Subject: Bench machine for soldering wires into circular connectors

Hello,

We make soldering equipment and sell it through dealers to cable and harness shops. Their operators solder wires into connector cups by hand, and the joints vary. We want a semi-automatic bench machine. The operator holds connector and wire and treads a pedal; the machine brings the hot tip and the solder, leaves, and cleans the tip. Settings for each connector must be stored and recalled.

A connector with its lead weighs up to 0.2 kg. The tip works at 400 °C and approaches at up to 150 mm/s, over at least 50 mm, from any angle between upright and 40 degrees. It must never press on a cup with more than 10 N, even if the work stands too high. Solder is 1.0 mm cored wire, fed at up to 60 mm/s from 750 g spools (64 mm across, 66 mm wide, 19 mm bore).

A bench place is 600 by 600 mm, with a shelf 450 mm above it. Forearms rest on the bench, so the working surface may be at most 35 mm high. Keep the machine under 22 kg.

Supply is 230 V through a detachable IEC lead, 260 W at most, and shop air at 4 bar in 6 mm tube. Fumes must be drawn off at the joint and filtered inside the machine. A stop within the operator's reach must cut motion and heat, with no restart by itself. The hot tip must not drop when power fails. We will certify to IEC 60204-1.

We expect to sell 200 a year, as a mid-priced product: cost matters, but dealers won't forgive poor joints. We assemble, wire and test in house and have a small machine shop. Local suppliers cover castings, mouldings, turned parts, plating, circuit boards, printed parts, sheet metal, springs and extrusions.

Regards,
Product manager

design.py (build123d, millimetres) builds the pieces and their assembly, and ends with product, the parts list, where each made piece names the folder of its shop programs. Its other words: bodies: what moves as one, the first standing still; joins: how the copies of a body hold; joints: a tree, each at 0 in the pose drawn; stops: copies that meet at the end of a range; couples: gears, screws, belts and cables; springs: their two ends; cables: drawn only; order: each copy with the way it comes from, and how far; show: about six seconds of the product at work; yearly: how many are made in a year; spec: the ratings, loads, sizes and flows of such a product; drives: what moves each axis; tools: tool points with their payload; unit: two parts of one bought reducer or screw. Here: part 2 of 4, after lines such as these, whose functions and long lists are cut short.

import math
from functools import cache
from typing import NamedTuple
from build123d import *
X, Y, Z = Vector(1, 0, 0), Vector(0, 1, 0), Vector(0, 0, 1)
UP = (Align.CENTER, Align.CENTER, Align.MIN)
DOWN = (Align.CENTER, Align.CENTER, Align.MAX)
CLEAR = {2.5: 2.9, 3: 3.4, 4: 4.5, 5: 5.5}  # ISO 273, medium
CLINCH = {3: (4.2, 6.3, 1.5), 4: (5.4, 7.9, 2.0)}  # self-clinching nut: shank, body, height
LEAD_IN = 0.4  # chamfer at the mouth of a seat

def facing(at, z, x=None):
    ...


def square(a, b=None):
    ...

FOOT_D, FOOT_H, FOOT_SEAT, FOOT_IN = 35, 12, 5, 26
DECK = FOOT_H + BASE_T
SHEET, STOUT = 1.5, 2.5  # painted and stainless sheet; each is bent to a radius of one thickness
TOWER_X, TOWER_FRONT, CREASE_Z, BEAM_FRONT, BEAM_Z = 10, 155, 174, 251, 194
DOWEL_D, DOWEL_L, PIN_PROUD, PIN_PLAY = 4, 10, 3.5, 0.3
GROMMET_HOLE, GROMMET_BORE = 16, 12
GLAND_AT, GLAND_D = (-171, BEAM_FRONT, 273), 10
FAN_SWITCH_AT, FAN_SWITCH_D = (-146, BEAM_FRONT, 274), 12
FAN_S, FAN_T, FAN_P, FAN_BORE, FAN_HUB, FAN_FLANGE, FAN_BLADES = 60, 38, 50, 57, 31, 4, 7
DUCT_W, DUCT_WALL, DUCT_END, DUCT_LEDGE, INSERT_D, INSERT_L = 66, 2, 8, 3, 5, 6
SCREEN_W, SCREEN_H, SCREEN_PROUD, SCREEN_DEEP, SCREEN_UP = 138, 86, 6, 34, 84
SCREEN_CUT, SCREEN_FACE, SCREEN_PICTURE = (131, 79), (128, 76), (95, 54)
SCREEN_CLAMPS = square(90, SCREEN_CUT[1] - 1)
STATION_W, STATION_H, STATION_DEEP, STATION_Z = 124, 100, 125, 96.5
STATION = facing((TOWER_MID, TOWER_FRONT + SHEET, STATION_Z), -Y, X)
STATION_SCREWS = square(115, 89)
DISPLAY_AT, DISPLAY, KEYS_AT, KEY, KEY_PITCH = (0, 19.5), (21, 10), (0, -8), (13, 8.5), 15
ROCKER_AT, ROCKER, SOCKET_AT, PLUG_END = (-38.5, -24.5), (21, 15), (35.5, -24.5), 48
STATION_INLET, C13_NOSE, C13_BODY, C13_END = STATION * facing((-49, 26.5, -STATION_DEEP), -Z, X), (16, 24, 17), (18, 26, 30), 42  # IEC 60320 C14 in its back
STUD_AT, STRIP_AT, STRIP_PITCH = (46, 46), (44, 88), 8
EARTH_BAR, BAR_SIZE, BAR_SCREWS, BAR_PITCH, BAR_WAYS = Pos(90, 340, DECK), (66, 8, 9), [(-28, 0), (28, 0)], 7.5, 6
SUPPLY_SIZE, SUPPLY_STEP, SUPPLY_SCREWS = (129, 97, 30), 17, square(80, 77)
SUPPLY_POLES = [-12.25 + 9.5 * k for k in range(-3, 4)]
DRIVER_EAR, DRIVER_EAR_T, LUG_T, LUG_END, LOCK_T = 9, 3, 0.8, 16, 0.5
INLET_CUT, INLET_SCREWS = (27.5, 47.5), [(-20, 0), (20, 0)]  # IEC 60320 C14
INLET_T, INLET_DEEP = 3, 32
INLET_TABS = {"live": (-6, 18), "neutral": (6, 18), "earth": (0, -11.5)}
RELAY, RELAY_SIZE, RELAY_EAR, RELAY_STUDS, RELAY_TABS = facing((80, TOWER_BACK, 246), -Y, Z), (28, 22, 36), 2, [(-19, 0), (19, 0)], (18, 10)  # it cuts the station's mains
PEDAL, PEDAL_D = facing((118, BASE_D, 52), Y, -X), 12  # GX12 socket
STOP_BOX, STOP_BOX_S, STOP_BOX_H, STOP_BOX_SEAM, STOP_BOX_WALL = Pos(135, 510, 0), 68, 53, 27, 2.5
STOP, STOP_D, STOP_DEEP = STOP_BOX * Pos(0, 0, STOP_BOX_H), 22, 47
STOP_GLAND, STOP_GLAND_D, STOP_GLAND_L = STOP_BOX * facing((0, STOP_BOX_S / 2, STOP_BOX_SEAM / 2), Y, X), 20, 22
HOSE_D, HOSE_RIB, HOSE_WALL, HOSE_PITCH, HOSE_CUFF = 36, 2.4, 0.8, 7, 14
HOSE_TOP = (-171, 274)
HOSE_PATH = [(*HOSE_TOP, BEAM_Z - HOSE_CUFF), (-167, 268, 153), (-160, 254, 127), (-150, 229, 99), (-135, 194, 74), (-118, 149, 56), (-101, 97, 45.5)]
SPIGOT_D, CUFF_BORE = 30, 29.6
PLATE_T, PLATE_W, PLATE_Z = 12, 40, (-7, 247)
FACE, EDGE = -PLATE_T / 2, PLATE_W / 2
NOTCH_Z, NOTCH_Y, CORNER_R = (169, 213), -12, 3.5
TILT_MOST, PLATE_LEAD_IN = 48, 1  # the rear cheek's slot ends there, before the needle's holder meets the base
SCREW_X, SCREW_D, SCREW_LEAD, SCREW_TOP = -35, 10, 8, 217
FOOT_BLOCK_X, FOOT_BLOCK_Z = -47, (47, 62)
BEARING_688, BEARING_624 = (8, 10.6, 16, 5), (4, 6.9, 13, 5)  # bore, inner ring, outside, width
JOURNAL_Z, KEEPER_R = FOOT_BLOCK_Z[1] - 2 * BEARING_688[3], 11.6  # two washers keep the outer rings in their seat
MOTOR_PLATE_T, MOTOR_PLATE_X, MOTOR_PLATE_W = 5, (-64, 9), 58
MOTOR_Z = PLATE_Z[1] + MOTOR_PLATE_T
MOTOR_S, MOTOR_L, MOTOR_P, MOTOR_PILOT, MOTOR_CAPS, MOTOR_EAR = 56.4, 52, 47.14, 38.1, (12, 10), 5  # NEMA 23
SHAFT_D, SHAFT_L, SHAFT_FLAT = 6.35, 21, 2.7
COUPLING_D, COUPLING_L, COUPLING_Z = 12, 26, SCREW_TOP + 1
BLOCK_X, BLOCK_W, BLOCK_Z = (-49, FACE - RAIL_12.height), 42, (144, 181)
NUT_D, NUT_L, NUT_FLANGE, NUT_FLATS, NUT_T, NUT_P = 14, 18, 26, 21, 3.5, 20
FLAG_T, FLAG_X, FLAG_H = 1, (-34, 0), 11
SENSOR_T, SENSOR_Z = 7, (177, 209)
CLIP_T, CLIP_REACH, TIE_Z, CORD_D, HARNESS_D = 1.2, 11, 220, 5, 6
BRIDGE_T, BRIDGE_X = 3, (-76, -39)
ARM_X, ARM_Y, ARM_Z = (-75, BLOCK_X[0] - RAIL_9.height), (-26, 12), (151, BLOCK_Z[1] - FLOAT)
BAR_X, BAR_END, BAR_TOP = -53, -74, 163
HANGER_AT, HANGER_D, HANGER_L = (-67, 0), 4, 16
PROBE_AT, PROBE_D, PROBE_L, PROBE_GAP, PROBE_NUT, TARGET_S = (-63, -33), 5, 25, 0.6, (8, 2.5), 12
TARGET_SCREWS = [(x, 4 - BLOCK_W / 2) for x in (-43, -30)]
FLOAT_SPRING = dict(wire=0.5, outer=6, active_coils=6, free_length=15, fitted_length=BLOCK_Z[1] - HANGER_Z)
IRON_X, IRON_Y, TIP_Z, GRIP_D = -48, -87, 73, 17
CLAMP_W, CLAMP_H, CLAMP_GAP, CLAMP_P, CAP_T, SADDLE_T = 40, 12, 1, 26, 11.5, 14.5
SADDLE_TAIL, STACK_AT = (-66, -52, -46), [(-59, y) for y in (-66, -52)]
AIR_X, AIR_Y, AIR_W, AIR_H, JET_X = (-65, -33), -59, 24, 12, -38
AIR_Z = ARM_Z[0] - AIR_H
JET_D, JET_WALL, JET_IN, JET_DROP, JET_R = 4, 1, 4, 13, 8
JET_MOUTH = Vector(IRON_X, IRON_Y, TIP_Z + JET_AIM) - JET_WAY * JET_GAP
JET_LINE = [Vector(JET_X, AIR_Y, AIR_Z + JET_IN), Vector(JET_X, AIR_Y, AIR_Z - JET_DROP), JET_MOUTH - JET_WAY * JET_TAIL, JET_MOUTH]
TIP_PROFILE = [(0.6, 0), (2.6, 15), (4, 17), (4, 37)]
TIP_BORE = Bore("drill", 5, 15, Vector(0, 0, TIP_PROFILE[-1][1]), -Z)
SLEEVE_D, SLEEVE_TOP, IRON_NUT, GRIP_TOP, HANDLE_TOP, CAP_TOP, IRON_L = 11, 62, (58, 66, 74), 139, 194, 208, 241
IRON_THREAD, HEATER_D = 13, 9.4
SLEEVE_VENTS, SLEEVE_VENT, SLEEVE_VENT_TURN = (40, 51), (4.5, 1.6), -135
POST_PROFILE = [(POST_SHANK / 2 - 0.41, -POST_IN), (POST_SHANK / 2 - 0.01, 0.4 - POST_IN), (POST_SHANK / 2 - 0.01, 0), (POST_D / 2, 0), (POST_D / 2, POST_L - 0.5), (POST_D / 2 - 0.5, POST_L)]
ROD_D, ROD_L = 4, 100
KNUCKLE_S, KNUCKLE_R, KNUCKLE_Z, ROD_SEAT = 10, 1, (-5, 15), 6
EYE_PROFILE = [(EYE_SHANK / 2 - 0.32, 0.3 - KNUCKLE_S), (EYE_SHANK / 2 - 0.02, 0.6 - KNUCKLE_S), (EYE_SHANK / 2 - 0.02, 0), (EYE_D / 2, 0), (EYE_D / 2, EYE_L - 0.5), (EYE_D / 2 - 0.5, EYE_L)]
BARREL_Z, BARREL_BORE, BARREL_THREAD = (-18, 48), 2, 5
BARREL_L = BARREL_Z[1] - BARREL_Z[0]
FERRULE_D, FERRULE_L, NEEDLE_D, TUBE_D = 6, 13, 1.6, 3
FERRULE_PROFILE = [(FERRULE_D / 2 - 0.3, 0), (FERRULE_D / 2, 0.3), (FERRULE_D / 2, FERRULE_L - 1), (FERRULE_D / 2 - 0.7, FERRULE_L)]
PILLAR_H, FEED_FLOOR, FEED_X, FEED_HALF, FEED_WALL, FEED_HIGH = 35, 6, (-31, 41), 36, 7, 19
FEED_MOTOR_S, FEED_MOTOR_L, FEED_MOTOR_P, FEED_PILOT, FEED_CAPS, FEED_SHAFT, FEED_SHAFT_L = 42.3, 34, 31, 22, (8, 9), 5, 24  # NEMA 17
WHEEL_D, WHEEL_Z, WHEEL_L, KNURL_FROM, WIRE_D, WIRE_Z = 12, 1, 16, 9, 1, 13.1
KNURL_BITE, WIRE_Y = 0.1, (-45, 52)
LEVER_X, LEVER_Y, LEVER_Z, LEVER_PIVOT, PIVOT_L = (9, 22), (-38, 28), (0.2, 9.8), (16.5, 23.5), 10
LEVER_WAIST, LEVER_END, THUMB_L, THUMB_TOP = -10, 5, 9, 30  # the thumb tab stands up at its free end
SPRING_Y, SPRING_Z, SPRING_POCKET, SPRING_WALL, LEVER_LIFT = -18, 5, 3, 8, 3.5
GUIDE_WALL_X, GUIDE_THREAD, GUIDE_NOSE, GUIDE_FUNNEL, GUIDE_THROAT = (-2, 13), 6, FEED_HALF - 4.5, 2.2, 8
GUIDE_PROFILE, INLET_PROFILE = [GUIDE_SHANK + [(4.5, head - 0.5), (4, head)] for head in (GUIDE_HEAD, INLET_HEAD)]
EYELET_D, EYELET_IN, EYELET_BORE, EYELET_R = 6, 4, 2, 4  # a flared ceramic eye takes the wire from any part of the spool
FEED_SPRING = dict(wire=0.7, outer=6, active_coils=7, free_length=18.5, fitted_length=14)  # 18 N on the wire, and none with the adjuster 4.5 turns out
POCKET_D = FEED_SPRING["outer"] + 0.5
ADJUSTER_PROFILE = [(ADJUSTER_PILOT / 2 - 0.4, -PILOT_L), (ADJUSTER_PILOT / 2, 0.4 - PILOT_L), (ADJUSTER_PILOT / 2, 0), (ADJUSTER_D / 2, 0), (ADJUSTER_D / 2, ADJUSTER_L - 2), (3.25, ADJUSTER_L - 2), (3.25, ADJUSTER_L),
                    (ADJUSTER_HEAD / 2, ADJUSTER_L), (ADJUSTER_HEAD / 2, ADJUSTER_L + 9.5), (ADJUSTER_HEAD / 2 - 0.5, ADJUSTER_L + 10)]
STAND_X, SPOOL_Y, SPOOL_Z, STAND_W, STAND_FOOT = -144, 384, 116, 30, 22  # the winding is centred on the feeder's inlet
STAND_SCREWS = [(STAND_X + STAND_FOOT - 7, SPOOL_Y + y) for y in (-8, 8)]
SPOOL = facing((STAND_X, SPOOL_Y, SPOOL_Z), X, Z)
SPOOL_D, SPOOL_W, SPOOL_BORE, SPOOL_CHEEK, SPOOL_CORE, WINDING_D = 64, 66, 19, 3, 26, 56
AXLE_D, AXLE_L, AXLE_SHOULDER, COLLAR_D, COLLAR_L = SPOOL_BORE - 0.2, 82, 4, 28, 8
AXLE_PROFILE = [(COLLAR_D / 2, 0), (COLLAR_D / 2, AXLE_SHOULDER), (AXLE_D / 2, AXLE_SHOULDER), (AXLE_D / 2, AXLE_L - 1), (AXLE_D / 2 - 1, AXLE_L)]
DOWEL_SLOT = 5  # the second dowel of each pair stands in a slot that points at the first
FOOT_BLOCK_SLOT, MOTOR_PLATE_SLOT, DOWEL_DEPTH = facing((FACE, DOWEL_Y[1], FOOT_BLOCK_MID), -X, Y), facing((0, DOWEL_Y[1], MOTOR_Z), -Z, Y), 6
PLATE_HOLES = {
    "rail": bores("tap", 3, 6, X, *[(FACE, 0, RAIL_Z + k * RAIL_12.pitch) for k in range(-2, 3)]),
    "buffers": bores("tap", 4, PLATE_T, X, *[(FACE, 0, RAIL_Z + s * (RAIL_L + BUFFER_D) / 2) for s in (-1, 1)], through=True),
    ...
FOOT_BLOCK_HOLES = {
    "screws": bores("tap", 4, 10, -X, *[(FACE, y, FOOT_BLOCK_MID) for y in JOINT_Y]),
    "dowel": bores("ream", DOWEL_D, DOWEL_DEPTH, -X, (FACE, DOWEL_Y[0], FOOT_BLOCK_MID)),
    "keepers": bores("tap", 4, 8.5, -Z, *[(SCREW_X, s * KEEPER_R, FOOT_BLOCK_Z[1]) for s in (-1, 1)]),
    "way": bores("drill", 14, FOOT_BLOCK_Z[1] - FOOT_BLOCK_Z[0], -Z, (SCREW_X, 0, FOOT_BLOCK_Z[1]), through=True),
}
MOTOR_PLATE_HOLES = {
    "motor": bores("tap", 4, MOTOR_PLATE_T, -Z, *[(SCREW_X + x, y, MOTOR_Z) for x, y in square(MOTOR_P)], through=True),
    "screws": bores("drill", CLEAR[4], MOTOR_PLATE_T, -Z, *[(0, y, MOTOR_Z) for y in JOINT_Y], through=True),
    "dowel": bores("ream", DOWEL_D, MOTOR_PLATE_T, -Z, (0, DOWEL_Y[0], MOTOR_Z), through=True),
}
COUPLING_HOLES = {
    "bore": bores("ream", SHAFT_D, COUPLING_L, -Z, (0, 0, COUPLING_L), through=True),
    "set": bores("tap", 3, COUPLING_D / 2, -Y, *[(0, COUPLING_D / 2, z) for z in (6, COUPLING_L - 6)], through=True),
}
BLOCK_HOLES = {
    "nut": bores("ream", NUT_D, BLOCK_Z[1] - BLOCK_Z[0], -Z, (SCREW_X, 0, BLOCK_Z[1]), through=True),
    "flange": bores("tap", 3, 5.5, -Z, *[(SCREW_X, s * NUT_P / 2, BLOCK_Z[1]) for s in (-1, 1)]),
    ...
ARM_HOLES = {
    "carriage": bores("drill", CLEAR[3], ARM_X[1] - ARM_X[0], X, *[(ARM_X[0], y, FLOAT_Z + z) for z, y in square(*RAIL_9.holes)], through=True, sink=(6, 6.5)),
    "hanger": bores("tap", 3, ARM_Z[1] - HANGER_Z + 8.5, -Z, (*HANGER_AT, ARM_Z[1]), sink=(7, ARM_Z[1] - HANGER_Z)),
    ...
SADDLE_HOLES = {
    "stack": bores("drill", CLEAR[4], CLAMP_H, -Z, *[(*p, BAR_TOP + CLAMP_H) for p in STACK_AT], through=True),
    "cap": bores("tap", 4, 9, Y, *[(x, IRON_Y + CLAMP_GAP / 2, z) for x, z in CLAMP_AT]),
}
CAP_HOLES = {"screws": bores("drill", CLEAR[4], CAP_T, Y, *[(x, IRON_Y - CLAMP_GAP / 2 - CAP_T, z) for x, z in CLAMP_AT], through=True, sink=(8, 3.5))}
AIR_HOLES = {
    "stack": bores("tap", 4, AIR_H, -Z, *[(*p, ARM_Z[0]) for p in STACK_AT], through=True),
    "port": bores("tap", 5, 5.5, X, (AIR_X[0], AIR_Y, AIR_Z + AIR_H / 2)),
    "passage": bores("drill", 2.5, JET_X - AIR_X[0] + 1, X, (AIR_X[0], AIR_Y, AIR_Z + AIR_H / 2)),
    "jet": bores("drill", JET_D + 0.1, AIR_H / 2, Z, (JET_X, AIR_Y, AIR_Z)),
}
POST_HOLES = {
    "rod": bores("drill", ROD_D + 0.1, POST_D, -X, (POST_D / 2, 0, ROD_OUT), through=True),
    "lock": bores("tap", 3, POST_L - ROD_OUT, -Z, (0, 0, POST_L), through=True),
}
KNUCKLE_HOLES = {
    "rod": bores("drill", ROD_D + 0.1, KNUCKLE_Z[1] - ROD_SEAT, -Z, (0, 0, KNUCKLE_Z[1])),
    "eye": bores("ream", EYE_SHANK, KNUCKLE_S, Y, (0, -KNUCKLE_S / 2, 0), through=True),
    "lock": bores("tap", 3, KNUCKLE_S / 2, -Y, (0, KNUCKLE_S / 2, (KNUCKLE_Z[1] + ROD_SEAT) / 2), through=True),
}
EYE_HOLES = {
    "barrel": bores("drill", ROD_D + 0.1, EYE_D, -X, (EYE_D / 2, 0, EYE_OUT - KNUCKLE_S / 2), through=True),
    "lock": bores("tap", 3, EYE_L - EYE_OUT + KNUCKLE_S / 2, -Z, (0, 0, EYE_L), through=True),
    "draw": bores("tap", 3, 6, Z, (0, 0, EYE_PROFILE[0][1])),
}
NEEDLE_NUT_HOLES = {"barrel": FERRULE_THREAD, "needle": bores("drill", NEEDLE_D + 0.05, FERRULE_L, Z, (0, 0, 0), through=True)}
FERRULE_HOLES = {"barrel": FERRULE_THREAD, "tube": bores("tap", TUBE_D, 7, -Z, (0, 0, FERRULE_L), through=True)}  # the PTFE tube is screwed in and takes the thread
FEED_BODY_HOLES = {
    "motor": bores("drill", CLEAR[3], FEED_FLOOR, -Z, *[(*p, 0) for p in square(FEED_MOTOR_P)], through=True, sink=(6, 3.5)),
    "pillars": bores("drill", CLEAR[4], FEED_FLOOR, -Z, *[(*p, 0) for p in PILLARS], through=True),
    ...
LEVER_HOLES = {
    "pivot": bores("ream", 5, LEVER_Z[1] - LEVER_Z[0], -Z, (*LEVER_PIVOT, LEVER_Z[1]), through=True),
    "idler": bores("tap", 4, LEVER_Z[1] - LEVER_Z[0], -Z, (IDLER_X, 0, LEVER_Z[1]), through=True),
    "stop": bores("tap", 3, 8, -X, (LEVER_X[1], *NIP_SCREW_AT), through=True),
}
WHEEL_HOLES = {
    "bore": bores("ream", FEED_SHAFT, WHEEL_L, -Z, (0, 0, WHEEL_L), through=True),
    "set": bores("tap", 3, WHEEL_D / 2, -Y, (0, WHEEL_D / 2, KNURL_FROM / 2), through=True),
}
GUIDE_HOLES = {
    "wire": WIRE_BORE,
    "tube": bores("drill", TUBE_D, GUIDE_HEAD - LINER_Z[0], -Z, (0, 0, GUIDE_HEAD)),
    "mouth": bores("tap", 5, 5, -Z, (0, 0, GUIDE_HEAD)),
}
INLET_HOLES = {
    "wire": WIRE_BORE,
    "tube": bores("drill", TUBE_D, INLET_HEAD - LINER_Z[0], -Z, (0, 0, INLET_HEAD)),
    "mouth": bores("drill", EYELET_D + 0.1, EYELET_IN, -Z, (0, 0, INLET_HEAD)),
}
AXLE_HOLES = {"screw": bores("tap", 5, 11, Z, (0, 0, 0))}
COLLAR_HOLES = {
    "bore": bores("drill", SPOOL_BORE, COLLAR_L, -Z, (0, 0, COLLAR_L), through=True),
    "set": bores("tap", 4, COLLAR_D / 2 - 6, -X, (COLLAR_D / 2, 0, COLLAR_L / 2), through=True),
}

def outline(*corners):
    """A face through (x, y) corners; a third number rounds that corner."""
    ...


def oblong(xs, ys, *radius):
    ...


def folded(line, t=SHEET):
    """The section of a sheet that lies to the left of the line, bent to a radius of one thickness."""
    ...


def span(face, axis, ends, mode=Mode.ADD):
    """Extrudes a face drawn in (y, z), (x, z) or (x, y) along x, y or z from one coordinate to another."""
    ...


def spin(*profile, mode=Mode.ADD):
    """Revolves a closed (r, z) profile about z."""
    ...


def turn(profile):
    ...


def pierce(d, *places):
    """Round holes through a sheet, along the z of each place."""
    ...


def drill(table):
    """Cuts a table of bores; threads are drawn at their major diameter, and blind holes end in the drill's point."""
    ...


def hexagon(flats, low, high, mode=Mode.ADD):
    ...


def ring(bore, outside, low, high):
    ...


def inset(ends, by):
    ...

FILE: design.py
def make_slide_plate():
    toe, heel = EDGE - PLATE_LEAD_IN, PLATE_Z[0] + 2 * PLATE_LEAD_IN  # it leads in between the cheeks
    with BuildPart() as plate:
        span(outline((-EDGE, heel), (-toe, PLATE_Z[0]), (toe, PLATE_Z[0]), (EDGE, heel), (EDGE, PLATE_Z[1]), (-EDGE, PLATE_Z[1]),
                     (-EDGE, NOTCH_Z[1]), (NOTCH_Y, NOTCH_Z[1], CORNER_R), (NOTCH_Y, NOTCH_Z[0], CORNER_R), (-EDGE, NOTCH_Z[0])), "x", (FACE, -FACE))
        drill(PLATE_HOLES)
    return plate.part


def dowel_slot(depth):
    """What a dowel's slot takes away: as wide as the dowel, H7, with a lead-in."""
    with BuildPart() as slot:
        with BuildSketch():
            SlotOverall(DOWEL_SLOT, DOWEL_D)
        extrude(amount=depth)
        with BuildSketch():
            SlotOverall(DOWEL_SLOT + 2 * LEAD_IN, DOWEL_D + 2 * LEAD_IN)
        extrude(amount=LEAD_IN, taper=45)
    return slot.part


def make_foot_block():
    top, seat = FOOT_BLOCK_Z[1], BEARING_688[2] / 2
    with BuildPart() as block:
        span(oblong((FOOT_BLOCK_X, FACE), (-EDGE, EDGE)), "z", FOOT_BLOCK_Z)
        with Locations((SCREW_X, 0, top)):
            Cylinder(seat, top - JOURNAL_Z, align=DOWN, mode=Mode.SUBTRACT)  # seat of two 688 bearings, H7
            Cone(seat, seat + LEAD_IN, LEAD_IN, align=DOWN, mode=Mode.SUBTRACT)
        drill(FOOT_BLOCK_HOLES)
        add(FOOT_BLOCK_SLOT * dowel_slot(DOWEL_DEPTH), mode=Mode.SUBTRACT)
    return block.part


def make_motor_plate():
    with BuildPart() as plate:
        span(oblong(MOTOR_PLATE_X, (-MOTOR_PLATE_W / 2, MOTOR_PLATE_W / 2), 1.5), "z", (PLATE_Z[1], MOTOR_Z))
        with Locations((SCREW_X, 0, MOTOR_Z)):
            Hole(MOTOR_PILOT / 2 + 0.05)  # NEMA 23 pilot
            Cone(MOTOR_PILOT / 2 + 0.05, MOTOR_PILOT / 2 + 0.05 + LEAD_IN, LEAD_IN, align=DOWN, mode=Mode.SUBTRACT)
        drill(MOTOR_PLATE_HOLES)
        add(MOTOR_PLATE_SLOT * dowel_slot(MOTOR_PLATE_T), mode=Mode.SUBTRACT)
    return plate.part


def sleeve_profile(d, length, edge=0.4):
    return [(d / 2 - edge, 0), (d / 2, edge), (d / 2, length - edge), (d / 2 - edge, length)]


def make_coupling():
    with BuildPart() as coupling:
        turn(sleeve_profile(COUPLING_D, COUPLING_L))
        drill(COUPLING_HOLES)
    return coupling.part


def make_nut_block():
    with BuildPart() as block:
        span(oblong(BLOCK_X, (-BLOCK_W / 2, BLOCK_W / 2)), "z", BLOCK_Z)
        drill(BLOCK_HOLES)
    return block.part


def make_flag():
    with BuildPart() as flag:
        span(oblong(FLAG_X, (BLOCK_Z[1] - FLAG_H, BLOCK_Z[1]), 1), "y", (-BLOCK_W / 2, -BLOCK_W / 2 - FLAG_T))
        pierce(CLEAR[3], *[facing(b.at, b.way) for b in BLOCK_HOLES["flag"]])
    return flag.part


def make_bridge():
    """The float's rail and carriage rise through its fork."""
    half, gap, neck, crotch = BLOCK_W / 2, NUT_FLANGE / 2 - 1, SCREW_X - NUT_FLATS / 2 - 1, ARM_X[1] - 1.5
    with BuildPart() as bridge:
        span(outline((BRIDGE_X[0], ARM_Y[0], 3), (BRIDGE_X[1], ARM_Y[0], 1), (BRIDGE_X[1], -gap - 1), (neck, 1 - gap), (crotch, 1 - gap, 1.5),
                     (crotch, gap - 1, 1.5), (neck, gap - 1), (BRIDGE_X[1], gap + 1), (BRIDGE_X[1], half, 1), (BRIDGE_X[0], half, 3)), "z", (BLOCK_Z[1], BLOCK_Z[1] + BRIDGE_T))
        pierce(CLEAR[3], *[Pos(b.at) for b in BLOCK_HOLES["bridge"]])
        pierce(HANGER_D + 0.3, Pos(*HANGER_AT, BLOCK_Z[1]))
    return bridge.part


def make_contact_plate():
    (left, right), toe = inset([PROBE_AT[0]] * 2, -TARGET_S / 2), PROBE_AT[1] - TARGET_S / 2
    (front, back), end = inset([TARGET_SCREWS[0][1]] * 2, -5), TARGET_SCREWS[1][0] + 5
    with BuildPart() as plate:
        span(outline((left, toe, 2), (right, toe, 2), (right, front, 2), (end, front, 2), (end, back, 2), (left, back, 2)), "z", (BLOCK_Z[0] - SHEET, BLOCK_Z[0]))
        pierce(CLEAR[3], *[Pos(b.at) for b in BLOCK_HOLES["target"]])
    return plate.part


def make_arm():
    with BuildPart() as arm:
        span(outline((ARM_X[0], BAR_END), (BAR_X, BAR_END), (BAR_X, ARM_Y[0] - 10), (ARM_X[1], ARM_Y[0] - 4, 6), (ARM_X[1], ARM_Y[1]), (ARM_X[0], ARM_Y[1])), "z", (ARM_Z[0], BAR_TOP))
        span(oblong(ARM_X, ARM_Y), "z", (BAR_TOP, ARM_Z[1]))
        drill(ARM_HOLES)
    return arm.part


def make_saddle():
    left, right, split = IRON_X - CLAMP_W / 2, IRON_X + CLAMP_W / 2, IRON_Y + CLAMP_GAP / 2
    with BuildPart() as saddle:
        span(outline((left, split), (right, split), (right, split + SADDLE_T), (SADDLE_TAIL[1], split + SADDLE_T, CORNER_R + 1), SADDLE_TAIL[1:], (left, SADDLE_TAIL[2])), "z", (BAR_TOP, BAR_TOP + CLAMP_H))
        with Locations((IRON_X, IRON_Y, BAR_TOP)):
            Cylinder(GRIP_D / 2, CLAMP_H, align=UP, mode=Mode.SUBTRACT)
        drill(SADDLE_HOLES)
    return saddle.part


def make_clamp_cap():
    split = IRON_Y - CLAMP_GAP / 2
    with BuildPart() as cap:
        span(oblong((IRON_X - CLAMP_W / 2, IRON_X + CLAMP_W / 2), (split - CAP_T, split)), "z", (BAR_TOP, BAR_TOP + CLAMP_H))
        with Locations((IRON_X, IRON_Y, BAR_TOP)):
            Cylinder(GRIP_D / 2, CLAMP_H, align=UP, mode=Mode.SUBTRACT)
        drill(CAP_HOLES)
    return cap.part


def make_air_block():
    with BuildPart() as block:
        span(oblong(AIR_X, (AIR_Y - AIR_W / 2, AIR_Y + AIR_W / 2), 2), "z", (AIR_Z, ARM_Z[0]))
        drill(AIR_HOLES)
    return block.part


def make_air_jet():
    with BuildPart() as jet:
        with BuildLine() as path:
            here = JET_LINE[0]
            for before, corner, after in zip(JET_LINE, JET_LINE[1:], JET_LINE[2:]):
                way, on = (corner - before).normalized(), (after - corner).normalized()
                cut = JET_R * math.tan(math.radians(way.get_angle(on) / 2))
                Line(here, corner - way * cut)
                here = TangentArc(corner - way * cut, corner + on * cut, tangent=way) @ 1
            Line(here, JET_MOUTH)
        with BuildSketch(Plane(JET_LINE[0])):
            Circle(JET_D / 2)
            Circle(JET_D / 2 - JET_WALL, mode=Mode.SUBTRACT)
        sweep(path=path.wire())
    return jet.part


# ================================================================ solder needle and its holder
def make_post():
    with BuildPart() as post:
        turn(POST_PROFILE)
        drill(POST_HOLES)
    return post.part


def make_drop_rod():
    with BuildPart() as rod:
        turn(sleeve_profile(ROD_D, ROD_L))
    return rod.part


def make_knuckle():
    with BuildPart() as knuckle:
        span(oblong((-KNUCKLE_S / 2, KNUCKLE_S / 2), (-KNUCKLE_S / 2, KNUCKLE_S / 2), KNUCKLE_R), "z", KNUCKLE_Z)
        drill(KNUCKLE_HOLES)
    return knuckle.part


def make_eye():
    with BuildPart() as eye:
        turn(EYE_PROFILE)
        drill(EYE_HOLES)
    return eye.part


def make_barrel():
    with BuildPart() as barrel:
        turn(sleeve_profile(ROD_D, BARREL_L))
        Hole(BARREL_BORE / 2)
    return barrel.part


def make_needle_nut():
    with BuildPart() as nut:
        turn(FERRULE_PROFILE)
        drill(NEEDLE_NUT_HOLES)
    return nut.part


def make_ferrule():
    with BuildPart() as ferrule:
        turn(FERRULE_PROFILE)
        drill(FERRULE_HOLES)
    return ferrule.part


# ================================================================ solder feeder
def make_feeder_body():
    with BuildPart() as body:
        span(oblong(FEED_X, (-FEED_HALF, FEED_HALF), 3), "z", (-FEED_FLOOR, 0))
        for s in (-1, 1):
            span(oblong(GUIDE_WALL_X, (s * (FEED_HALF - FEED_WALL), s * FEED_HALF)), "z", (0, FEED_HIGH))
        span(oblong((FEED_X[1] - SPRING_WALL, FEED_X[1]), (SPRING_Y - 7, SPRING_Y + 7)), "z", (0, FEED_HIGH))
        Hole(FEED_PILOT / 2 + 0.05)  # NEMA 17 pilot
        drill(FEED_BODY_HOLES)
    return body.part


def make_lever():
    with BuildPart() as lever:
        span(outline((LEVER_X[0], LEVER_WAIST), (LEVER_X[1] - LEVER_END, LEVER_Y[0], 1.5), (LEVER_X[1], LEVER_Y[0], 1.5), (LEVER_X[1], LEVER_Y[1], 3), (LEVER_X[0], LEVER_Y[1], 3)), "z", (LEVER_Z[0], THUMB_TOP))
        span(oblong(LEVER_X, (LEVER_Y[0] + THUMB_L, LEVER_Y[1])), "z", (LEVER_Z[1], THUMB_TOP), Mode.SUBTRACT)
        with Locations(facing((LEVER_X[1], SPRING_Y, SPRING_Z), -X)):
            Cylinder(POCKET_D / 2, SPRING_POCKET, align=UP, mode=Mode.SUBTRACT)
        drill(LEVER_HOLES)
    return lever.part


def make_feed_wheel():
    with BuildPart() as wheel:
        turn(sleeve_profile(WHEEL_D, WHEEL_L))
        drill(WHEEL_HOLES)
    return wheel.part


def guide_body(profile, holes):
    """Its nose is countersunk, to catch the wire's end."""
    with BuildPart() as guide:
        turn(profile)
        drill(holes)
        with Locations((0, 0, -GUIDE_NOSE)):
            Cone(GUIDE_FUNNEL / 2, 0, GUIDE_FUNNEL / 2, align=UP, mode=Mode.SUBTRACT)
    return guide.part


def make_wire_guide():
    return guide_body(GUIDE_PROFILE, GUIDE_HOLES)


def make_inlet_guide():
    return guide_body(INLET_PROFILE, INLET_HOLES)


def make_adjuster():
    with BuildPart() as adjuster:
        turn(ADJUSTER_PROFILE)
    return adjuster.part


def coil(wire, outer, fitted_length, **_):
    with BuildPart() as spring:
        ring(outer - 2 * wire, outer, 0, fitted_length)
    return spring.part


def make_feed_spring():
    return coil(**FEED_SPRING)


def make_float_spring():
    return coil(**FLOAT_SPRING)


def make_spool_stand():
    with BuildPart() as stand:
        span(folded([(STAND_X - STOUT, SPOOL_Z + STAND_W / 2), (STAND_X - STOUT, DECK), (STAND_X + STAND_FOOT, DECK)], STOUT), "y", (SPOOL_Y - STAND_W / 2, SPOOL_Y + STAND_W / 2))
        fillet(stand.edges().filter_by(Axis.X).group_by(Axis.Z)[-1], 12)
        pierce(CLEAR[4], *[Pos(*p, DECK) for p in STAND_SCREWS])
        pierce(CLEAR[5], SPOOL)
    return stand.part


def make_spool_axle():
    with BuildPart() as axle:
        turn(AXLE_PROFILE)
        drill(AXLE_HOLES)
    return axle.part


def make_spool_collar():
    with BuildPart() as collar:
        turn(sleeve_profile(COLLAR_D, COLLAR_L))
        drill(COLLAR_HOLES)
    return collar.part


# ================================================================ bought: fasteners
@cache
def make_screw(standard, d, length):
    tip = [(0, -length), (0.38 * d, -length), (d / 2, 0.12 * d - length)]
    with BuildPart() as screw:
        if standard == "ISO4762":
            head, key = {3: (5.5, 2.5), 4: (7, 3), 5: (8.5, 4)}[d]
            spin(*tip, (d / 2, 0), (head / 2, 0), (head / 2, 0.9 * d), (0.45 * head, d), (0, d))
            hexagon(key, 0.45 * d, d, Mode.SUBTRACT)
        elif standard == "ISO7380":
            head, key = {2.5: (4.7, 1.5), 3: (5.7, 2), 4: (7.6, 2.5), 5: (9.5, 3)}[d]
            spin(*tip, (d / 2, 0), (head / 2, 0), (head / 2, 0.1 * d), (0.33 * head, 0.55 * d, 0.45 * d), (0, 0.55 * d))
            hexagon(key, 0.22 * d, d, Mode.SUBTRACT)
        elif standard == "ISO10642":
            spin(*tip, (d / 2, -0.62 * d), (1.12 * d, 0), (0, 0))
            hexagon(2 * d / 3, -0.44 * d, 0, Mode.SUBTRACT)
        else:
            spin(*tip, (d / 2, 0), (0, 0))
            hexagon(d / 2, -0.39 * length, 0, Mode.SUBTRACT)
    return screw.part


@cache
def make_ring(bore, outside, high):
    with BuildPart() as washer:
        ring(bore, outside, 0, high)
    return washer.part


@cache
def make_nut(d, flats, high):
    with BuildPart() as nut:
        hexagon(flats, 0, high)
        Hole(d / 2)
    return nut.part


@cache
def make_clinch_nut(d):
    shank, body, high = CLINCH[d]
    with BuildPart() as nut:
        spin((d / 2, -0.9), (shank / 2, -0.9), (shank / 2, 0), (body / 2, 0), (body / 2, high), (d / 2, high))
    return nut.part


@cache
def make_insert(d, length):
    with BuildPart() as insert:
        ring(d, INSERT_D, -length, 0)
    return insert.part


@cache
def make_pin(d, length):
    with BuildPart() as pin:
        turn(sleeve_profile(d, length))
    return pin.part


@cache
def make_shoulder_screw(d, length, thread, reach, head=None):
    rim = (head or d + 3) / 2
    with BuildPart() as screw:
        turn([(thread / 2, -reach), (thread / 2, 0), (d / 2, 0), (d / 2, length), (rim, length), (rim, length + thread)])
        hexagon(d / 2, length + thread / 2, length + thread, Mode.SUBTRACT)
    return screw.part


@cache
def make_pillar():
    with BuildPart() as pillar:
        hexagon(7, 0, PILLAR_H)
        Cylinder(2, 6, align=DOWN)
        with Locations((0, 0, PILLAR_H)):
            Hole(2, 9)
    return pillar.part


@cache
def make_foot():
    with BuildPart() as foot:
        spin((CLEAR[5] / 2, 0), (FOOT_D / 2, 0), (FOOT_D / 2 - 1.5, -FOOT_H, 2), (6, -FOOT_H), (6, -FOOT_SEAT), (CLEAR[5] / 2, -FOOT_SEAT))
    return foot.part


@cache
def make_grommet():
    bore, hole, lip = GROMMET_BORE / 2, GROMMET_HOLE / 2, GROMMET_HOLE / 2 + 1.5
    with BuildPart() as grommet:
        spin((bore, 2, 0.4), (lip, 2, 1.2), (lip, 0), (hole, 0), (hole, -SHEET), (lip, -SHEET), (lip, -SHEET - 2, 1.2), (bore, -SHEET - 2, 0.4))
    return grommet.part


def make_p_clip(d):
    with BuildPart() as clip:
        with BuildSketch(Plane.XZ):
            add(oblong((-5, CLIP_REACH), (0, 2 * CLIP_T)))
            with Locations((CLIP_REACH, d / 2 + CLIP_T)):
                Circle(d / 2 + CLIP_T)
                Circle(d / 2, mode=Mode.SUBTRACT)
        extrude(amount=5, both=True)
        Hole(CLEAR[4] / 2)
    return clip.part


def make_cable_tie():
    loop = [(FACE, -EDGE), (CORD_D - FACE, -EDGE), (CORD_D - FACE, 8 - EDGE), (-FACE, EDGE), (FACE, EDGE)]
    with BuildPart() as tie:
        with BuildSketch(Plane.XY.offset(TIE_Z - 1.5)):
            add(outline(*loop))
            offset(amount=1)
            with Locations((FACE / 2, EDGE + 2)):
                Rectangle(5, 4)
            add(outline(*loop), mode=Mode.SUBTRACT)
        extrude(amount=3)
    return tie.part


@cache
def make_toothed_washer():
    with BuildPart() as washer:
        ring(4.3, 8, 0, LOCK_T)
        with PolarLocations(4, 11):
            Box(2, 0.8, 4 * LOCK_T, mode=Mode.SUBTRACT)
    return washer.part


@cache
def make_earth_lug():
    with BuildPart() as lug:
        ring(4.3, 8, 0, LUG_T)
        span(oblong((3, 8), (-2, 2)), "z", (0, LUG_T))
        with Locations(facing((7, 0, 2.4), X)):
            Cylinder(2.3, LUG_END - 7, align=UP)
    return lug.part


# ================================================================ bought: slide and feeder
def motor_slice(side, low, high, scallop):
    """A length of a stepper's body; a NEMA 23 has its corners scalloped for the screws."""
    with BuildPart() as block:
        with Locations((0, 0, low)):
            Box(side, side, high - low, align=UP)
        chamfer(block.edges().filter_by(Axis.Z), 4.5)
        if scallop:
            with BuildSketch(Plane.XY.offset(low)):
                with GridLocations(side + 2, side + 2, 2, 2):
                    RectangleRounded(21, 21, 4.8)
            extrude(amount=high - low, mode=Mode.SUBTRACT)
    return block.part


def make_slide_motor_caps():
    with BuildPart() as caps:
        span(oblong((-MOTOR_S / 2, MOTOR_S / 2), (-MOTOR_S / 2, MOTOR_S / 2), 3.5), "z", (-MOTOR_EAR, 0))
        add(motor_slice(MOTOR_S, -MOTOR_CAPS[0], -MOTOR_EAR, True))
        add(motor_slice(MOTOR_S, -MOTOR_L, MOTOR_CAPS[1] - MOTOR_L, True))
        Cylinder(MOTOR_PILOT / 2, 1.6, align=UP)
        Cylinder(SHAFT_D / 2 + 0.05, 2 * MOTOR_CAPS[0], mode=Mode.SUBTRACT)
        with GridLocations(MOTOR_P, MOTOR_P, 2, 2):
            Cylinder(2.3, MOTOR_EAR, align=DOWN, mode=Mode.SUBTRACT)
        with Locations((0, 0, -MOTOR_L)):
            Cylinder(4.5, 1.5, align=UP, mode=Mode.SUBTRACT)
    return caps.part


def make_slide_motor_stator():
    return motor_slice(MOTOR_S, MOTOR_CAPS[1] - MOTOR_L, -MOTOR_CAPS[0], True)


def motor_shaft(d, length, inner, flat):
    with BuildPart() as shaft:
        turn([(d / 2 - 0.01, -inner), (d / 2 - 0.01, length - 0.4), (d / 2 - 0.4, length)])
        span(oblong((-d, d), (flat, d)), "z", (length - 15, length), Mode.SUBTRACT)
    return shaft.part


def make_feed_motor_caps():
    with BuildPart() as caps:
        add(motor_slice(FEED_MOTOR_S, -FEED_CAPS[0], 0, False))
        add(motor_slice(FEED_MOTOR_S, -FEED_MOTOR_L, FEED_CAPS[1] - FEED_MOTOR_L, False))
        Cylinder(FEED_PILOT / 2, 2, align=UP)
        Cylinder(FEED_SHAFT / 2 + 0.05, 2 * FEED_CAPS[0], mode=Mode.SUBTRACT)
        with GridLocations(FEED_MOTOR_P, FEED_MOTOR_P, 2, 2):
            Cylinder(1.5, 4.5, align=DOWN, mode=Mode.SUBTRACT)
    return caps.part


def make_feed_motor_stator():
    return motor_slice(FEED_MOTOR_S, FEED_CAPS[1] - FEED_MOTOR_L, -FEED_CAPS[0], False)


def make_lead_screw():
    """Its origin is the shoulder that stands on the bearings."""
    threaded, journal = SCREW_TOP - FOOT_BLOCK_Z[1], FOOT_BLOCK_Z[1] - JOURNAL_Z - 0.2
    with BuildSketch() as section:
        Circle(SCREW_D / 2)
        with PolarLocations(SCREW_D / 2 + 2, 2):
            Circle(3, mode=Mode.SUBTRACT)
    with BuildPart() as screw:
        add(Solid.extrude_linear_with_rotation(section.face(), (0, 0, 0), (0, 0, threaded - 3), 360 * (threaded - 3) / SCREW_LEAD).moved(Pos(0, 0, 3)))
        turn([(BEARING_688[0] / 2 - 0.4, -journal), (BEARING_688[0] / 2, 0.4 - journal), (BEARING_688[0] / 2, 0), (SCREW_D / 2 + 0.2, 0), (SCREW_D / 2 + 0.2, 3)])
        with Locations((0, 0, threaded)):
            add(motor_shaft(SHAFT_D, 13, 0, SHAFT_FLAT))
        with Locations((0, 0, -journal)):
            Cylinder(2.5, 9, align=UP, mode=Mode.SUBTRACT)
    return screw.part


def make_lead_nut():
    with BuildPart() as nut:
        Cylinder(NUT_FLANGE / 2, NUT_T, align=UP)
        Box(NUT_FLATS, NUT_FLANGE, NUT_T, align=UP, mode=Mode.INTERSECT)
        Cylinder(NUT_D / 2 - 0.02, NUT_L, align=DOWN)
        Hole(SCREW_D / 2 + 0.05)
        with GridLocations(0, NUT_P, 1, 2):
            Hole(CLEAR[3] / 2)
    return nut.part


def rail_section(g, play):
    w, waist, h = g.rail_w / 2 + play, g.rail_w * 0.415 + play, g.rail_h
    half = [(w, -play), (w, 0.45 * h), (waist, 0.58 * h), (waist, 0.68 * h), (w, 0.8 * h), (w, h + play)]
    return outline(*half, *[(-y, z) for y, z in half[::-1]])


def rail_holes(g, length):
    count = int((length - 10) // g.pitch) + 1
    return [Pos((k - (count - 1) / 2) * g.pitch, 0, g.rail_h) for k in range(count)]

def make_rail(g, length):
    with BuildPart() as rail:
        span(rail_section(g, 0), "x", (-length / 2, length / 2))
        with Locations(*rail_holes(g, length)):
            CounterBoreHole(1.75, 3, g.sink)
    return rail.part


def make_carriage(g):
    with BuildPart() as carriage:
        with Locations((0, 0, g.gap)):
            Box(g.steel, g.width, g.height - g.gap, align=UP)
            Box(g.length, g.width - 0.6, g.height - g.gap - 0.5, align=UP)
        span(rail_section(g, 0.05), "x", (-g.length / 2, g.length / 2), Mode.SUBTRACT)
        with Locations(*[(*p, g.height) for p in square(*g.holes)]):
            Cylinder(1.5, g.deep, align=DOWN, mode=Mode.SUBTRACT)
    return carriage.part


def make_home_sensor():
    front, slot = NOTCH_Y - SENSOR_T, -(BLOCK_W + FLAG_T) / 2
    with BuildPart() as sensor:
        span(outline((-4, SENSOR_Z[1]), (-4, 191), (-14, 186), (-14, SENSOR_Z[0]), (7, SENSOR_Z[0]), (7, SENSOR_Z[1])), "y", (front, NOTCH_Y - 2.5))
        span(oblong((-4, 7), SENSOR_Z), "y", (front, NOTCH_Y))
        span(outline((-4, 191), (-14, 186), (-14, SENSOR_Z[0]), (7, SENSOR_Z[0]), (7, 191)), "y", (2 * slot - front - 4, front))
        span(oblong((-14, FLAG_X[1] + 2), (SENSOR_Z[0], 191)), "y", (2 * slot - front, front), Mode.SUBTRACT)
        with Locations(*[facing(b.at, b.way) for b in PLATE_HOLES["sensor"]]):
            Cylinder(CLEAR[3] / 2, 2 * SENSOR_T, mode=Mode.SUBTRACT)
    return sensor.part


def make_spool():
    with BuildPart() as spool:
        spin((SPOOL_BORE / 2, 0), (SPOOL_D / 2, 0), (SPOOL_D / 2, SPOOL_CHEEK), (SPOOL_CORE / 2, SPOOL_CHEEK), (SPOOL_CORE / 2, SPOOL_W - SPOOL_CHEEK), (SPOOL_D / 2, SPOOL_W - SPOOL_CHEEK), (SPOOL_D / 2, SPOOL_W), (SPOOL_BORE / 2, SPOOL_W))
    return spool.part


def make_eyelet():
    """Its origin is the underside of its flange."""
    throat, rim = EYELET_BORE / 2, EYELET_BORE / 2 + EYELET_R + 0.5
    with BuildPart() as eyelet:
        spin((throat, -EYELET_IN), (EYELET_D / 2, -EYELET_IN), (EYELET_D / 2, 0), (rim, 0), (rim, 2.5), (throat, 2.5, EYELET_R))
    return eyelet.part


def make_tube_fitting():
    with BuildPart() as fitting:
        turn([(2.5, -4), (2.5, 0), (3.3, 0), (3.3, 11), (2.4, 11), (2.4, 12), (3.3, 12), (3.3, 13)])
        hexagon(7, 0, 6)
        Hole(TUBE_D / 2)
    return fitting.part


def make_solder_wire():
    """The straight length that lies between the wheels."""
    with BuildPart() as wire:
        turn([(WIRE_D / 2, y) for y in WIRE_Y])
    return wire.part


# ================================================================ bought: the iron
def make_iron_grip():
    with BuildPart() as grip:
        spin((HEATER_D / 2, SLEEVE_TOP), (IRON_THREAD / 2, SLEEVE_TOP), (IRON_THREAD / 2, IRON_NUT[2] + 0.5), (GRIP_D / 2, IRON_NUT[2] + 0.5), (GRIP_D / 2, GRIP_TOP - 22), (7.7, GRIP_TOP), (HEATER_D / 2, GRIP_TOP))
    return grip.part


def make_iron_handle():
    with BuildPart() as handle:
        spin((HEATER_D / 2, GRIP_TOP), (7.4, GRIP_TOP), (6.9, HANDLE_TOP), (HEATER_D / 2, HANDLE_TOP))
    return handle.part


def make_iron_cap():
    with BuildPart() as cap:
        spin((CORD_D / 2, HANDLE_TOP), (6.9, HANDLE_TOP), (6.6, CAP_TOP, 1.2), (CORD_D / 2, CAP_TOP))
    return cap.part


def make_iron_relief():
    ribs = [(5.2 - 0.2 * k - cut, CAP_TOP + 4 * k + z) for k in range(8) for cut, z in ((0, 0), (0, 2.8), (0.7, 2.8), (0.7, 4))]
    with BuildPart() as relief:
        spin((CORD_D / 2, CAP_TOP), *ribs, (3.1, IRON_L), (CORD_D / 2, IRON_L))
    return relief.part


def make_iron_heater():
    back = TIP_PROFILE[-1][1]
    with BuildPart() as heater:
        turn([(TIP_BORE.d / 2 - 0.05, back - TIP_BORE.depth + 0.5), (TIP_BORE.d / 2 - 0.05, back), (HEATER_D / 2, back), (HEATER_D / 2, IRON_NUT[2] + 10)])
    return heater.part


def make_tip():
    with BuildPart() as tip:
        turn(TIP_PROFILE)
        drill({"heater": [TIP_BORE]})
    return tip.part


def make_tip_sleeve():
    (r0, z0), (r1, z1) = TIP_PROFILE[1:3]
    with BuildPart() as sleeve:
        spin((r0, z0), (4.6, z0), (SLEEVE_D / 2, z1), (SLEEVE_D / 2, SLEEVE_TOP - 1), (IRON_THREAD / 2 - 0.1, SLEEVE_TOP - 1), (IRON_THREAD / 2 - 0.1, SLEEVE_TOP), (HEATER_D / 2 + 0.1, SLEEVE_TOP),
             (HEATER_D / 2 + 0.1, 2 * z1), (r1 + 0.05, 2 * z1), (r1 + 0.05, z1 + 1), (r1, z1))
        with BuildSketch(*[facing((0, 0, z), X.rotate(Axis.Z, SLEEVE_VENT_TURN), Z) for z in SLEEVE_VENTS]):
            SlotOverall(*SLEEVE_VENT)
        extrude(amount=SLEEVE_D, both=True, mode=Mode.SUBTRACT)
    return sleeve.part


def make_sleeve_nut():
    with BuildPart() as nut:
        spin((SLEEVE_D / 2 + 0.1, IRON_NUT[0] - 1), (8, IRON_NUT[0] - 1), (8, IRON_NUT[0]), (7.5, IRON_NUT[0]), (7.5, IRON_NUT[1]), (8, IRON_NUT[1]), (8, IRON_NUT[2]), (IRON_THREAD / 2, IRON_NUT[2]),
             (IRON_THREAD / 2, SLEEVE_TOP - 1), (SLEEVE_D / 2 + 0.1, SLEEVE_TOP - 1))
    return nut.part


def make_nut_grip():
    with BuildPart() as grip:
        spin((7.5, IRON_NUT[0]), (9.7, IRON_NUT[0], 1), (9.7, IRON_NUT[1], 1), (7.5, IRON_NUT[1]))
        with PolarLocations(10.1, 18):
            Cylinder(0.8, 3 * IRON_L, mode=Mode.SUBTRACT)
    return grip.part


# ================================================================ bought: controls
def make_screen_case():
    with BuildPart() as case:
        span(oblong((-SCREEN_W / 2, SCREEN_W / 2), (-SCREEN_H / 2, SCREEN_H / 2), 2), "z", (0, 2))
        with BuildSketch(Plane.XY.offset(2)):
            RectangleRounded(SCREEN_W, SCREEN_H, 2)
        with BuildSketch(Plane.XY.offset(SCREEN_PROUD)):
            RectangleRounded(SCREEN_W - 6, SCREEN_H - 6, 1)
        loft()
        with Locations((0, 0, SCREEN_PROUD)):
            Box(*SCREEN_FACE, 2, align=DOWN, mode=Mode.SUBTRACT)
        span(oblong((0.5 - SCREEN_CUT[0] / 2, SCREEN_CUT[0] / 2 - 0.5), (0.5 - SCREEN_CUT[1] / 2, SCREEN_CUT[1] / 2 - 0.5), 2), "z", (0, -SCREEN_DEEP))
        with Locations(*[(*p, -12) for p in SCREEN_CLAMPS]):
            Box(8, 6, 4, mode=Mode.SUBTRACT)
        with Locations((0, -20, -SCREEN_DEEP)):
            Box(90, 10, 6, align=DOWN)
    return case.part


def make_screen_face():
    half, low = SCREEN_FACE[1] / 2, SCREEN_PROUD - 2
    with BuildPart() as face:
        span(outline((-half, low), (half, low), (half, low + 1), (half - 5, low + 2.6), (5 - half, low + 2.6), (-half, low + 1)), "x", (-SCREEN_FACE[0] / 2, SCREEN_FACE[0] / 2))
        Box(*SCREEN_PICTURE, 4 * SCREEN_PROUD, mode=Mode.SUBTRACT)
    return face.part


def make_screen_glass():
    with BuildPart() as glass:
        with Locations((0, 0, SCREEN_PROUD - 2)):
            Box(*SCREEN_PICTURE, 1.6, align=UP)
    return glass.part


@cache
def make_screen_clamp():
    """Hooks into the screen's side and bears on the back of the panel."""
    with BuildPart() as clamp:
        span(outline((-3, -14), (6, -14), (6, -SHEET), (1.5, -SHEET), (1.5, -10), (-3, -10)), "x", (-3.9, 3.9))
    return clamp.part


def make_station_case():
    with BuildPart() as case:
        span(oblong((-STATION_W / 2, STATION_W / 2), (-STATION_H / 2, STATION_H / 2), 2), "z", (0, -STATION_DEEP))
        with Locations(*STATION_SCREWS):
            Cylinder(1.5, 8, align=DOWN, mode=Mode.SUBTRACT)
        with Locations(*[(s * STATION_W / 2, 0, -STATION_DEEP / 2) for s in (-1, 1)]):
            with GridLocations(1, 8, 1, 7):
                Box(3, 3, 70, mode=Mode.SUBTRACT)
        with Locations(STATION.inverse() * STATION_INLET):
            Box(*C13_NOSE, align=DOWN, mode=Mode.SUBTRACT)
        for fitting in (make_station_display(), make_station_keys(), make_station_rocker(), Pos(SOCKET_AT) * make_station_socket()):
            add(fitting, mode=Mode.SUBTRACT)
    return case.part


def make_station_display():
    with BuildPart() as display:
        with Locations(DISPLAY_AT):
            Box(*DISPLAY, SHEET)
    return display.part


def make_station_keys():
    with BuildPart() as keys:
        with BuildSketch():
            with Locations(KEYS_AT):
                with GridLocations(KEY_PITCH, 1, 3, 1):
                    SlotOverall(*KEY)
        extrude(amount=2.5, both=True)
        fillet(keys.edges().group_by(Axis.Z)[-1], 1)
        with Locations((*KEYS_AT, -2.5)):
            Box(3 * KEY_PITCH, KEY[1] + 2, 1, align=DOWN)
    return keys.part


def make_station_rocker():
    x, y = ROCKER_AT
    with BuildPart() as rocker:
        with Locations(ROCKER_AT):
            Box(*ROCKER, 2, align=UP)
            Box(ROCKER[0] - 2, ROCKER[1] - 2, 12, align=DOWN)
        span(outline((x - 7.5, 2), (x + 7.5, 2), (x + 7.5, 2.6), (x, 3), (x - 7.5, 5.5)), "y", (y - 5, y + 5))
    return rocker.part


def make_station_socket():
    with BuildPart() as socket:
        hexagon(15, 0, 3)
        Cylinder(PEDAL_D / 2, 20)
    return socket.part


def make_iron_plug():
    with BuildPart() as plug:
        spin((PEDAL_D / 2, 4), (7.5, 4), (7.5, 13), (5.5, 14), (5.5, 24), (6.3, 25), (6.3, 34, 1), (0, 34), (0, 10), (PEDAL_D / 2, 10))
    return plug.part


def make_plug_boot():
    with BuildPart() as boot:
        spin((CORD_D / 2, 34), (5, 34), (4, PLUG_END, 0.8), (CORD_D / 2, PLUG_END))
    return boot.part


def make_station_plug():
    with BuildPart() as plug:
        Box(*C13_BODY, align=UP)
        fillet(plug.edges().filter_by(Axis.Z), 3)
        Box(*C13_NOSE, align=DOWN)
        turn([(6, C13_BODY[2]), (4.5, C13_END)])
    return plug.part


def make_earth_bar():
    with BuildPart() as bar:
        Box(*BAR_SIZE, align=UP)
        with GridLocations(BAR_PITCH, 1, BAR_WAYS, 1):
            Cylinder(2.8, BAR_SIZE[2] + 3.5, align=UP)
            with Locations((0, 0, BAR_SIZE[2] + 3.5)):
                Box(0.9, 6, 2, mode=Mode.SUBTRACT)
            with Locations(facing((0, 0, BAR_SIZE[2] / 2), Y)):
                Cylinder(2, BAR_SIZE[1], mode=Mode.SUBTRACT)
        with Locations(*BAR_SCREWS):
            Hole(CLEAR[4] / 2)
    return bar.part


def make_relay():
    with BuildPart() as relay:
        Box(*RELAY_SIZE, align=UP)
        span(oblong(inset([x for x, _ in RELAY_STUDS], -4), (-6, 6), 3), "z", (0, RELAY_EAR))
        with Locations(*[(*p, RELAY_SIZE[2]) for p in square(*RELAY_TABS)]):
            Box(0.5, 4.8, 7, align=UP)
        with Locations(*RELAY_STUDS):
            Hole(CLEAR[3] / 2)
    return relay.part


def make_supply():
    length, width, high = SUPPLY_SIZE
    edge = length / 2 - SUPPLY_STEP
    with BuildPart() as supply:
        span(outline((-length / 2, 0), (length / 2, 0), (length / 2, 1.5), (edge, 1.5), (edge, high), (-length / 2, high)), "y", (-width / 2, width / 2))
        span(oblong((edge, length / 2 - 2), (SUPPLY_POLES[0] - 5.5, SUPPLY_POLES[-1] + 5.5)), "z", (0, high - 13))
        with Locations(*[(edge + SUPPLY_STEP / 2, y, high - 13) for y in SUPPLY_POLES]):
            Cylinder(3.3, 2.5, align=UP)
        with Locations((-SUPPLY_STEP / 2, 0, high)):
            with GridLocations(11, 11, 9, 8):
                Box(6, 6, 2, mode=Mode.SUBTRACT)
        with Locations(*SUPPLY_SCREWS):
            Cylinder(1.5, 3, align=UP, mode=Mode.SUBTRACT)
    return supply.part


def make_driver(size):
    length, width, high, pitch = size
    body = length / 2 - DRIVER_EAR
    with BuildPart() as driver:
        Box(length, width, DRIVER_EAR_T, align=UP)
        span(oblong((-body, body), (-width / 2, width / 2)), "z", (0, high))
        with Locations(*[(0, width / 2, z) for z in range(10, high - 4, 7)]):
            Box(length, width / 3, 4, mode=Mode.SUBTRACT)
        with GridLocations(pitch, 1, 2, 1):
            Hole(CLEAR[3] / 2)
    return driver.part


def make_driver_plugs(size):
    with BuildPart() as plugs:
        with Locations((0, 0, size[2])):
            with GridLocations(size[0] * 0.4, 1, 2, 1):
                Box(size[0] * 0.3, 12, 10, align=UP)
    return plugs.part


def make_terminal_strip():
    with BuildPart() as strip:
        Box(21, 5, 2.5, align=UP)
        with GridLocations(STRIP_PITCH, 1, 3, 1):
            with Locations((0, -5.4), (0, 5.4)):
                Box(STRIP_PITCH - 1, 5.7, 7, align=UP)
                Cylinder(2.8, 13, align=UP)
                with Locations((0, 0, 13)):
                    Cylinder(2, 2, align=DOWN, mode=Mode.SUBTRACT)
            Box(3, 6, 7, align=UP)
        with GridLocations(STRIP_PITCH, 1, 2, 1):
            Hole(1.35)
    return strip.part


def make_inlet():
    with BuildPart() as inlet:
        span(outline((-15.5, -25.7, 2), (15.5, -25.7, 2), (26, 0, 6), (15.5, 25.7, 2), (-15.5, 25.7, 2), (-26, 0, 6)), "z", (0, INLET_T))
        span(oblong((0.2 - INLET_CUT[0] / 2, INLET_CUT[0] / 2 - 0.2), (0.2 - INLET_CUT[1] / 2, INLET_CUT[1] / 2 - 0.2), 2.3), "z", (0, 8 - INLET_DEEP))
        span(outline((-12.3, -21.8), (12.3, -21.8), (12.3, -10.2), (7.3, -5.2), (-7.3, -5.2), (-12.3, -10.2)), "z", (INLET_T, -13.5), Mode.SUBTRACT)
        with Locations((-7, -15.5, -13.5), (7, -15.5, -13.5), (0, -11.5, -13.5)):
            Box(2, 4, 15, align=UP)
        with Locations(*[(*p, -INLET_DEEP) for p in INLET_TABS.values()]):
            Box(0.8, 4.8, 8, align=UP)
        span(outline((-9, INLET_T), (9, INLET_T), (9, INLET_T + 1), (0, INLET_T + 1.2), (-9, INLET_T + 3.5)), "y", (8, 20))
        span(oblong((-12, 12), (-3.5, 4)), "z", (INLET_T, INLET_T + 0.8))
        with Locations(*[(*p, INLET_T) for p in INLET_SCREWS]):
            CounterSinkHole(CLEAR[3] / 2, 3.36, counter_sink_angle=90)
    return inlet.part


def stop_shell(low, high, floor, roof):
    side = (-STOP_BOX_S / 2, STOP_BOX_S / 2)
    with BuildPart() as shell:
        span(oblong(side, side, 5), "z", (low, high))
        span(oblong(*[inset(side, STOP_BOX_WALL)] * 2, 5 - STOP_BOX_WALL), "z", (low + floor, high - roof), Mode.SUBTRACT)
    return shell.part


def make_stop_box():
    with BuildPart() as box:
        add(stop_shell(0, STOP_BOX_SEAM, STOP_BOX_WALL, 0))
        pierce(STOP_GLAND_D, STOP_BOX.inverse() * STOP_GLAND)
    return box.part


def make_stop_lid():
    with BuildPart() as lid:
        add(stop_shell(STOP_BOX_SEAM, STOP_BOX_H, 0, SHEET))
        fillet(lid.edges().group_by(Axis.Z)[-1], 2)
        Hole(STOP_D / 2 + 0.15)
    return lid.part


def make_stop_gland():
    with BuildPart() as gland:
        turn([(STOP_GLAND_D / 2, -8), (STOP_GLAND_D / 2, 0), (11, 0), (11, STOP_GLAND_L, 5), (1, STOP_GLAND_L)])
        hexagon(22.5, 0, 5)
        Hole(CORD_D / 2)
    return gland.part


def make_stop_body():
    with BuildPart() as body:
        turn([(STOP_D / 2, -12), (STOP_D / 2, 0), (14.75, 0), (14.75, 11, 1.2), (9, 11)])
    return body.part


def make_stop_head():
    with BuildPart() as head:
        turn([(9, 11), (9, 20), (20, 20, 1.5), (20, 39, 9), (1, 39)])
    return head.part


def make_stop_contacts():
    with BuildPart() as contacts:
        ring(STOP_D, 29, -13, -SHEET)
        span(oblong((-14.75, 14.75), (-14.75, 14.75), 2), "z", (-13, -19))
        with Locations((-5, 0, -19), (5, 0, -19)):
            Box(9.7, 38, STOP_DEEP - 19, align=DOWN)
    return contacts.part


def gx_socket(pins):
    with BuildPart() as socket:
        turn([(4.5, -9), (4.5, -SHEET - 2), (7.5, -SHEET - 2), (7.5, -SHEET), (PEDAL_D / 2, -SHEET), (PEDAL_D / 2, 9)])
        with Locations((0, 0, 9)):
            Hole(4.8, 8)
        with PolarLocations(2, pins):
            Cylinder(0.5, 7, align=UP)
    return socket.part


def make_fan_switch():
    with BuildPart() as switch:
        turn([(FAN_SWITCH_D / 2, -20), (FAN_SWITCH_D / 2, 0), (8, 0), (8, 3), (6.5, 4), (6.5, 9, 3), (1, 9)])
    return switch.part


def make_gland():
    with BuildPart() as gland:
        turn([(GLAND_D / 2, -7), (GLAND_D / 2, 0), (5.2, 0), (5.2, 9, 1.2), (1, 9)])
        hexagon(11, 0, 3)
        Hole(HARNESS_D / 2)
    return gland.part


def make_fan_frame():
    with BuildPart() as frame:
        for low in (0, FAN_T - FAN_FLANGE):
            span(oblong((-FAN_S / 2, FAN_S / 2), (-FAN_S / 2, FAN_S / 2), 4), "z", (low, low + FAN_FLANGE))
        Cylinder(FAN_S / 2 - 0.2, FAN_T, align=UP)
        with GridLocations(FAN_P, FAN_P, 2, 2):
            Cylinder(3.7, FAN_T, align=UP)
        Hole(FAN_BORE / 2)
        Cylinder(FAN_HUB / 2, 3, align=UP)
        with PolarLocations(FAN_BORE / 2 - 7, 4):
            Box(15, 3, 3, align=UP)
        Cylinder(1.5, FAN_T - 6, align=UP)
        with GridLocations(FAN_P, FAN_P, 2, 2):
            Hole(2.15)
    return frame.part


def make_fan_rotor():
    with BuildPart() as rotor:
        with Locations(*[Rot(0, 0, 360 / FAN_BLADES * k) * Location((FAN_BORE / 2 - 7, 0, FAN_T / 2 + 1.5), (45, 0, 0)) for k in range(FAN_BLADES)]):
            Box(18, 22, 1)
        Cylinder(FAN_BORE / 2 - 0.8, FAN_T, align=UP, mode=Mode.INTERSECT)
        spin((1.55, 3.1), (FAN_HUB / 2, 3.1), (FAN_HUB / 2, FAN_T - 0.5, 1.2), (0, FAN_T - 0.5), (0, FAN_T - 5.9), (1.55, FAN_T - 5.9))
    return rotor.part


# ================================================================ bought: air and fumes
def make_hose():
    path = Edge.make_spline([Vector(p) for p in HOSE_PATH], tangents=[-Z, Vector(HOSE_PATH[-1]) - Vector(HOSE_PATH[-2]) + Z * 3])
    crest, root, cuff = HOSE_D / 2, HOSE_D / 2 - HOSE_RIB, CUFF_BORE / 2 + HOSE_WALL
    ribs = int(path.length / HOSE_PITCH)
    shape = [(0, root), (0.28, crest), (0.62, crest), (0.9, root)]
    places = [(Plane((*HOSE_TOP, BEAM_Z), X, -Z), cuff), (Plane(HOSE_PATH[0], X, -Z), cuff)]
    for u, r in [((k + f) / (ribs - 0.38), r) for k in range(ribs) for f, r in shape][1:-1]:
        way = path.tangent_at(min(u, 1))
        places.append((Plane(path.position_at(min(u, 1)), X - way * way.X, way), r))
    outer, inner = ([Wire.make_circle(r - wall, plane) for plane, r in places] for wall in (0, HOSE_WALL))
    walls = [Face.make_surface_from_curves(a.edge(), b.edge()) for skin in (outer, inner) for a, b in zip(skin, skin[1:])]
    with BuildPart() as hose:
        add(Solid(Shell(walls + [Face(outer[k], [inner[k]]) for k in (0, -1)])), clean=False)
    return hose.part


def make_hose_clip():
    with BuildPart() as clip:
        ring(CUFF_BORE + 2 * HOSE_WALL, CUFF_BORE + 2 * HOSE_WALL + 1.4, 0, 5)
        span(oblong((-5, 5), (CUFF_BORE / 2 + HOSE_WALL + 0.2, SPIGOT_D / 2 + 7)), "z", (0, 5))
    return clip.part
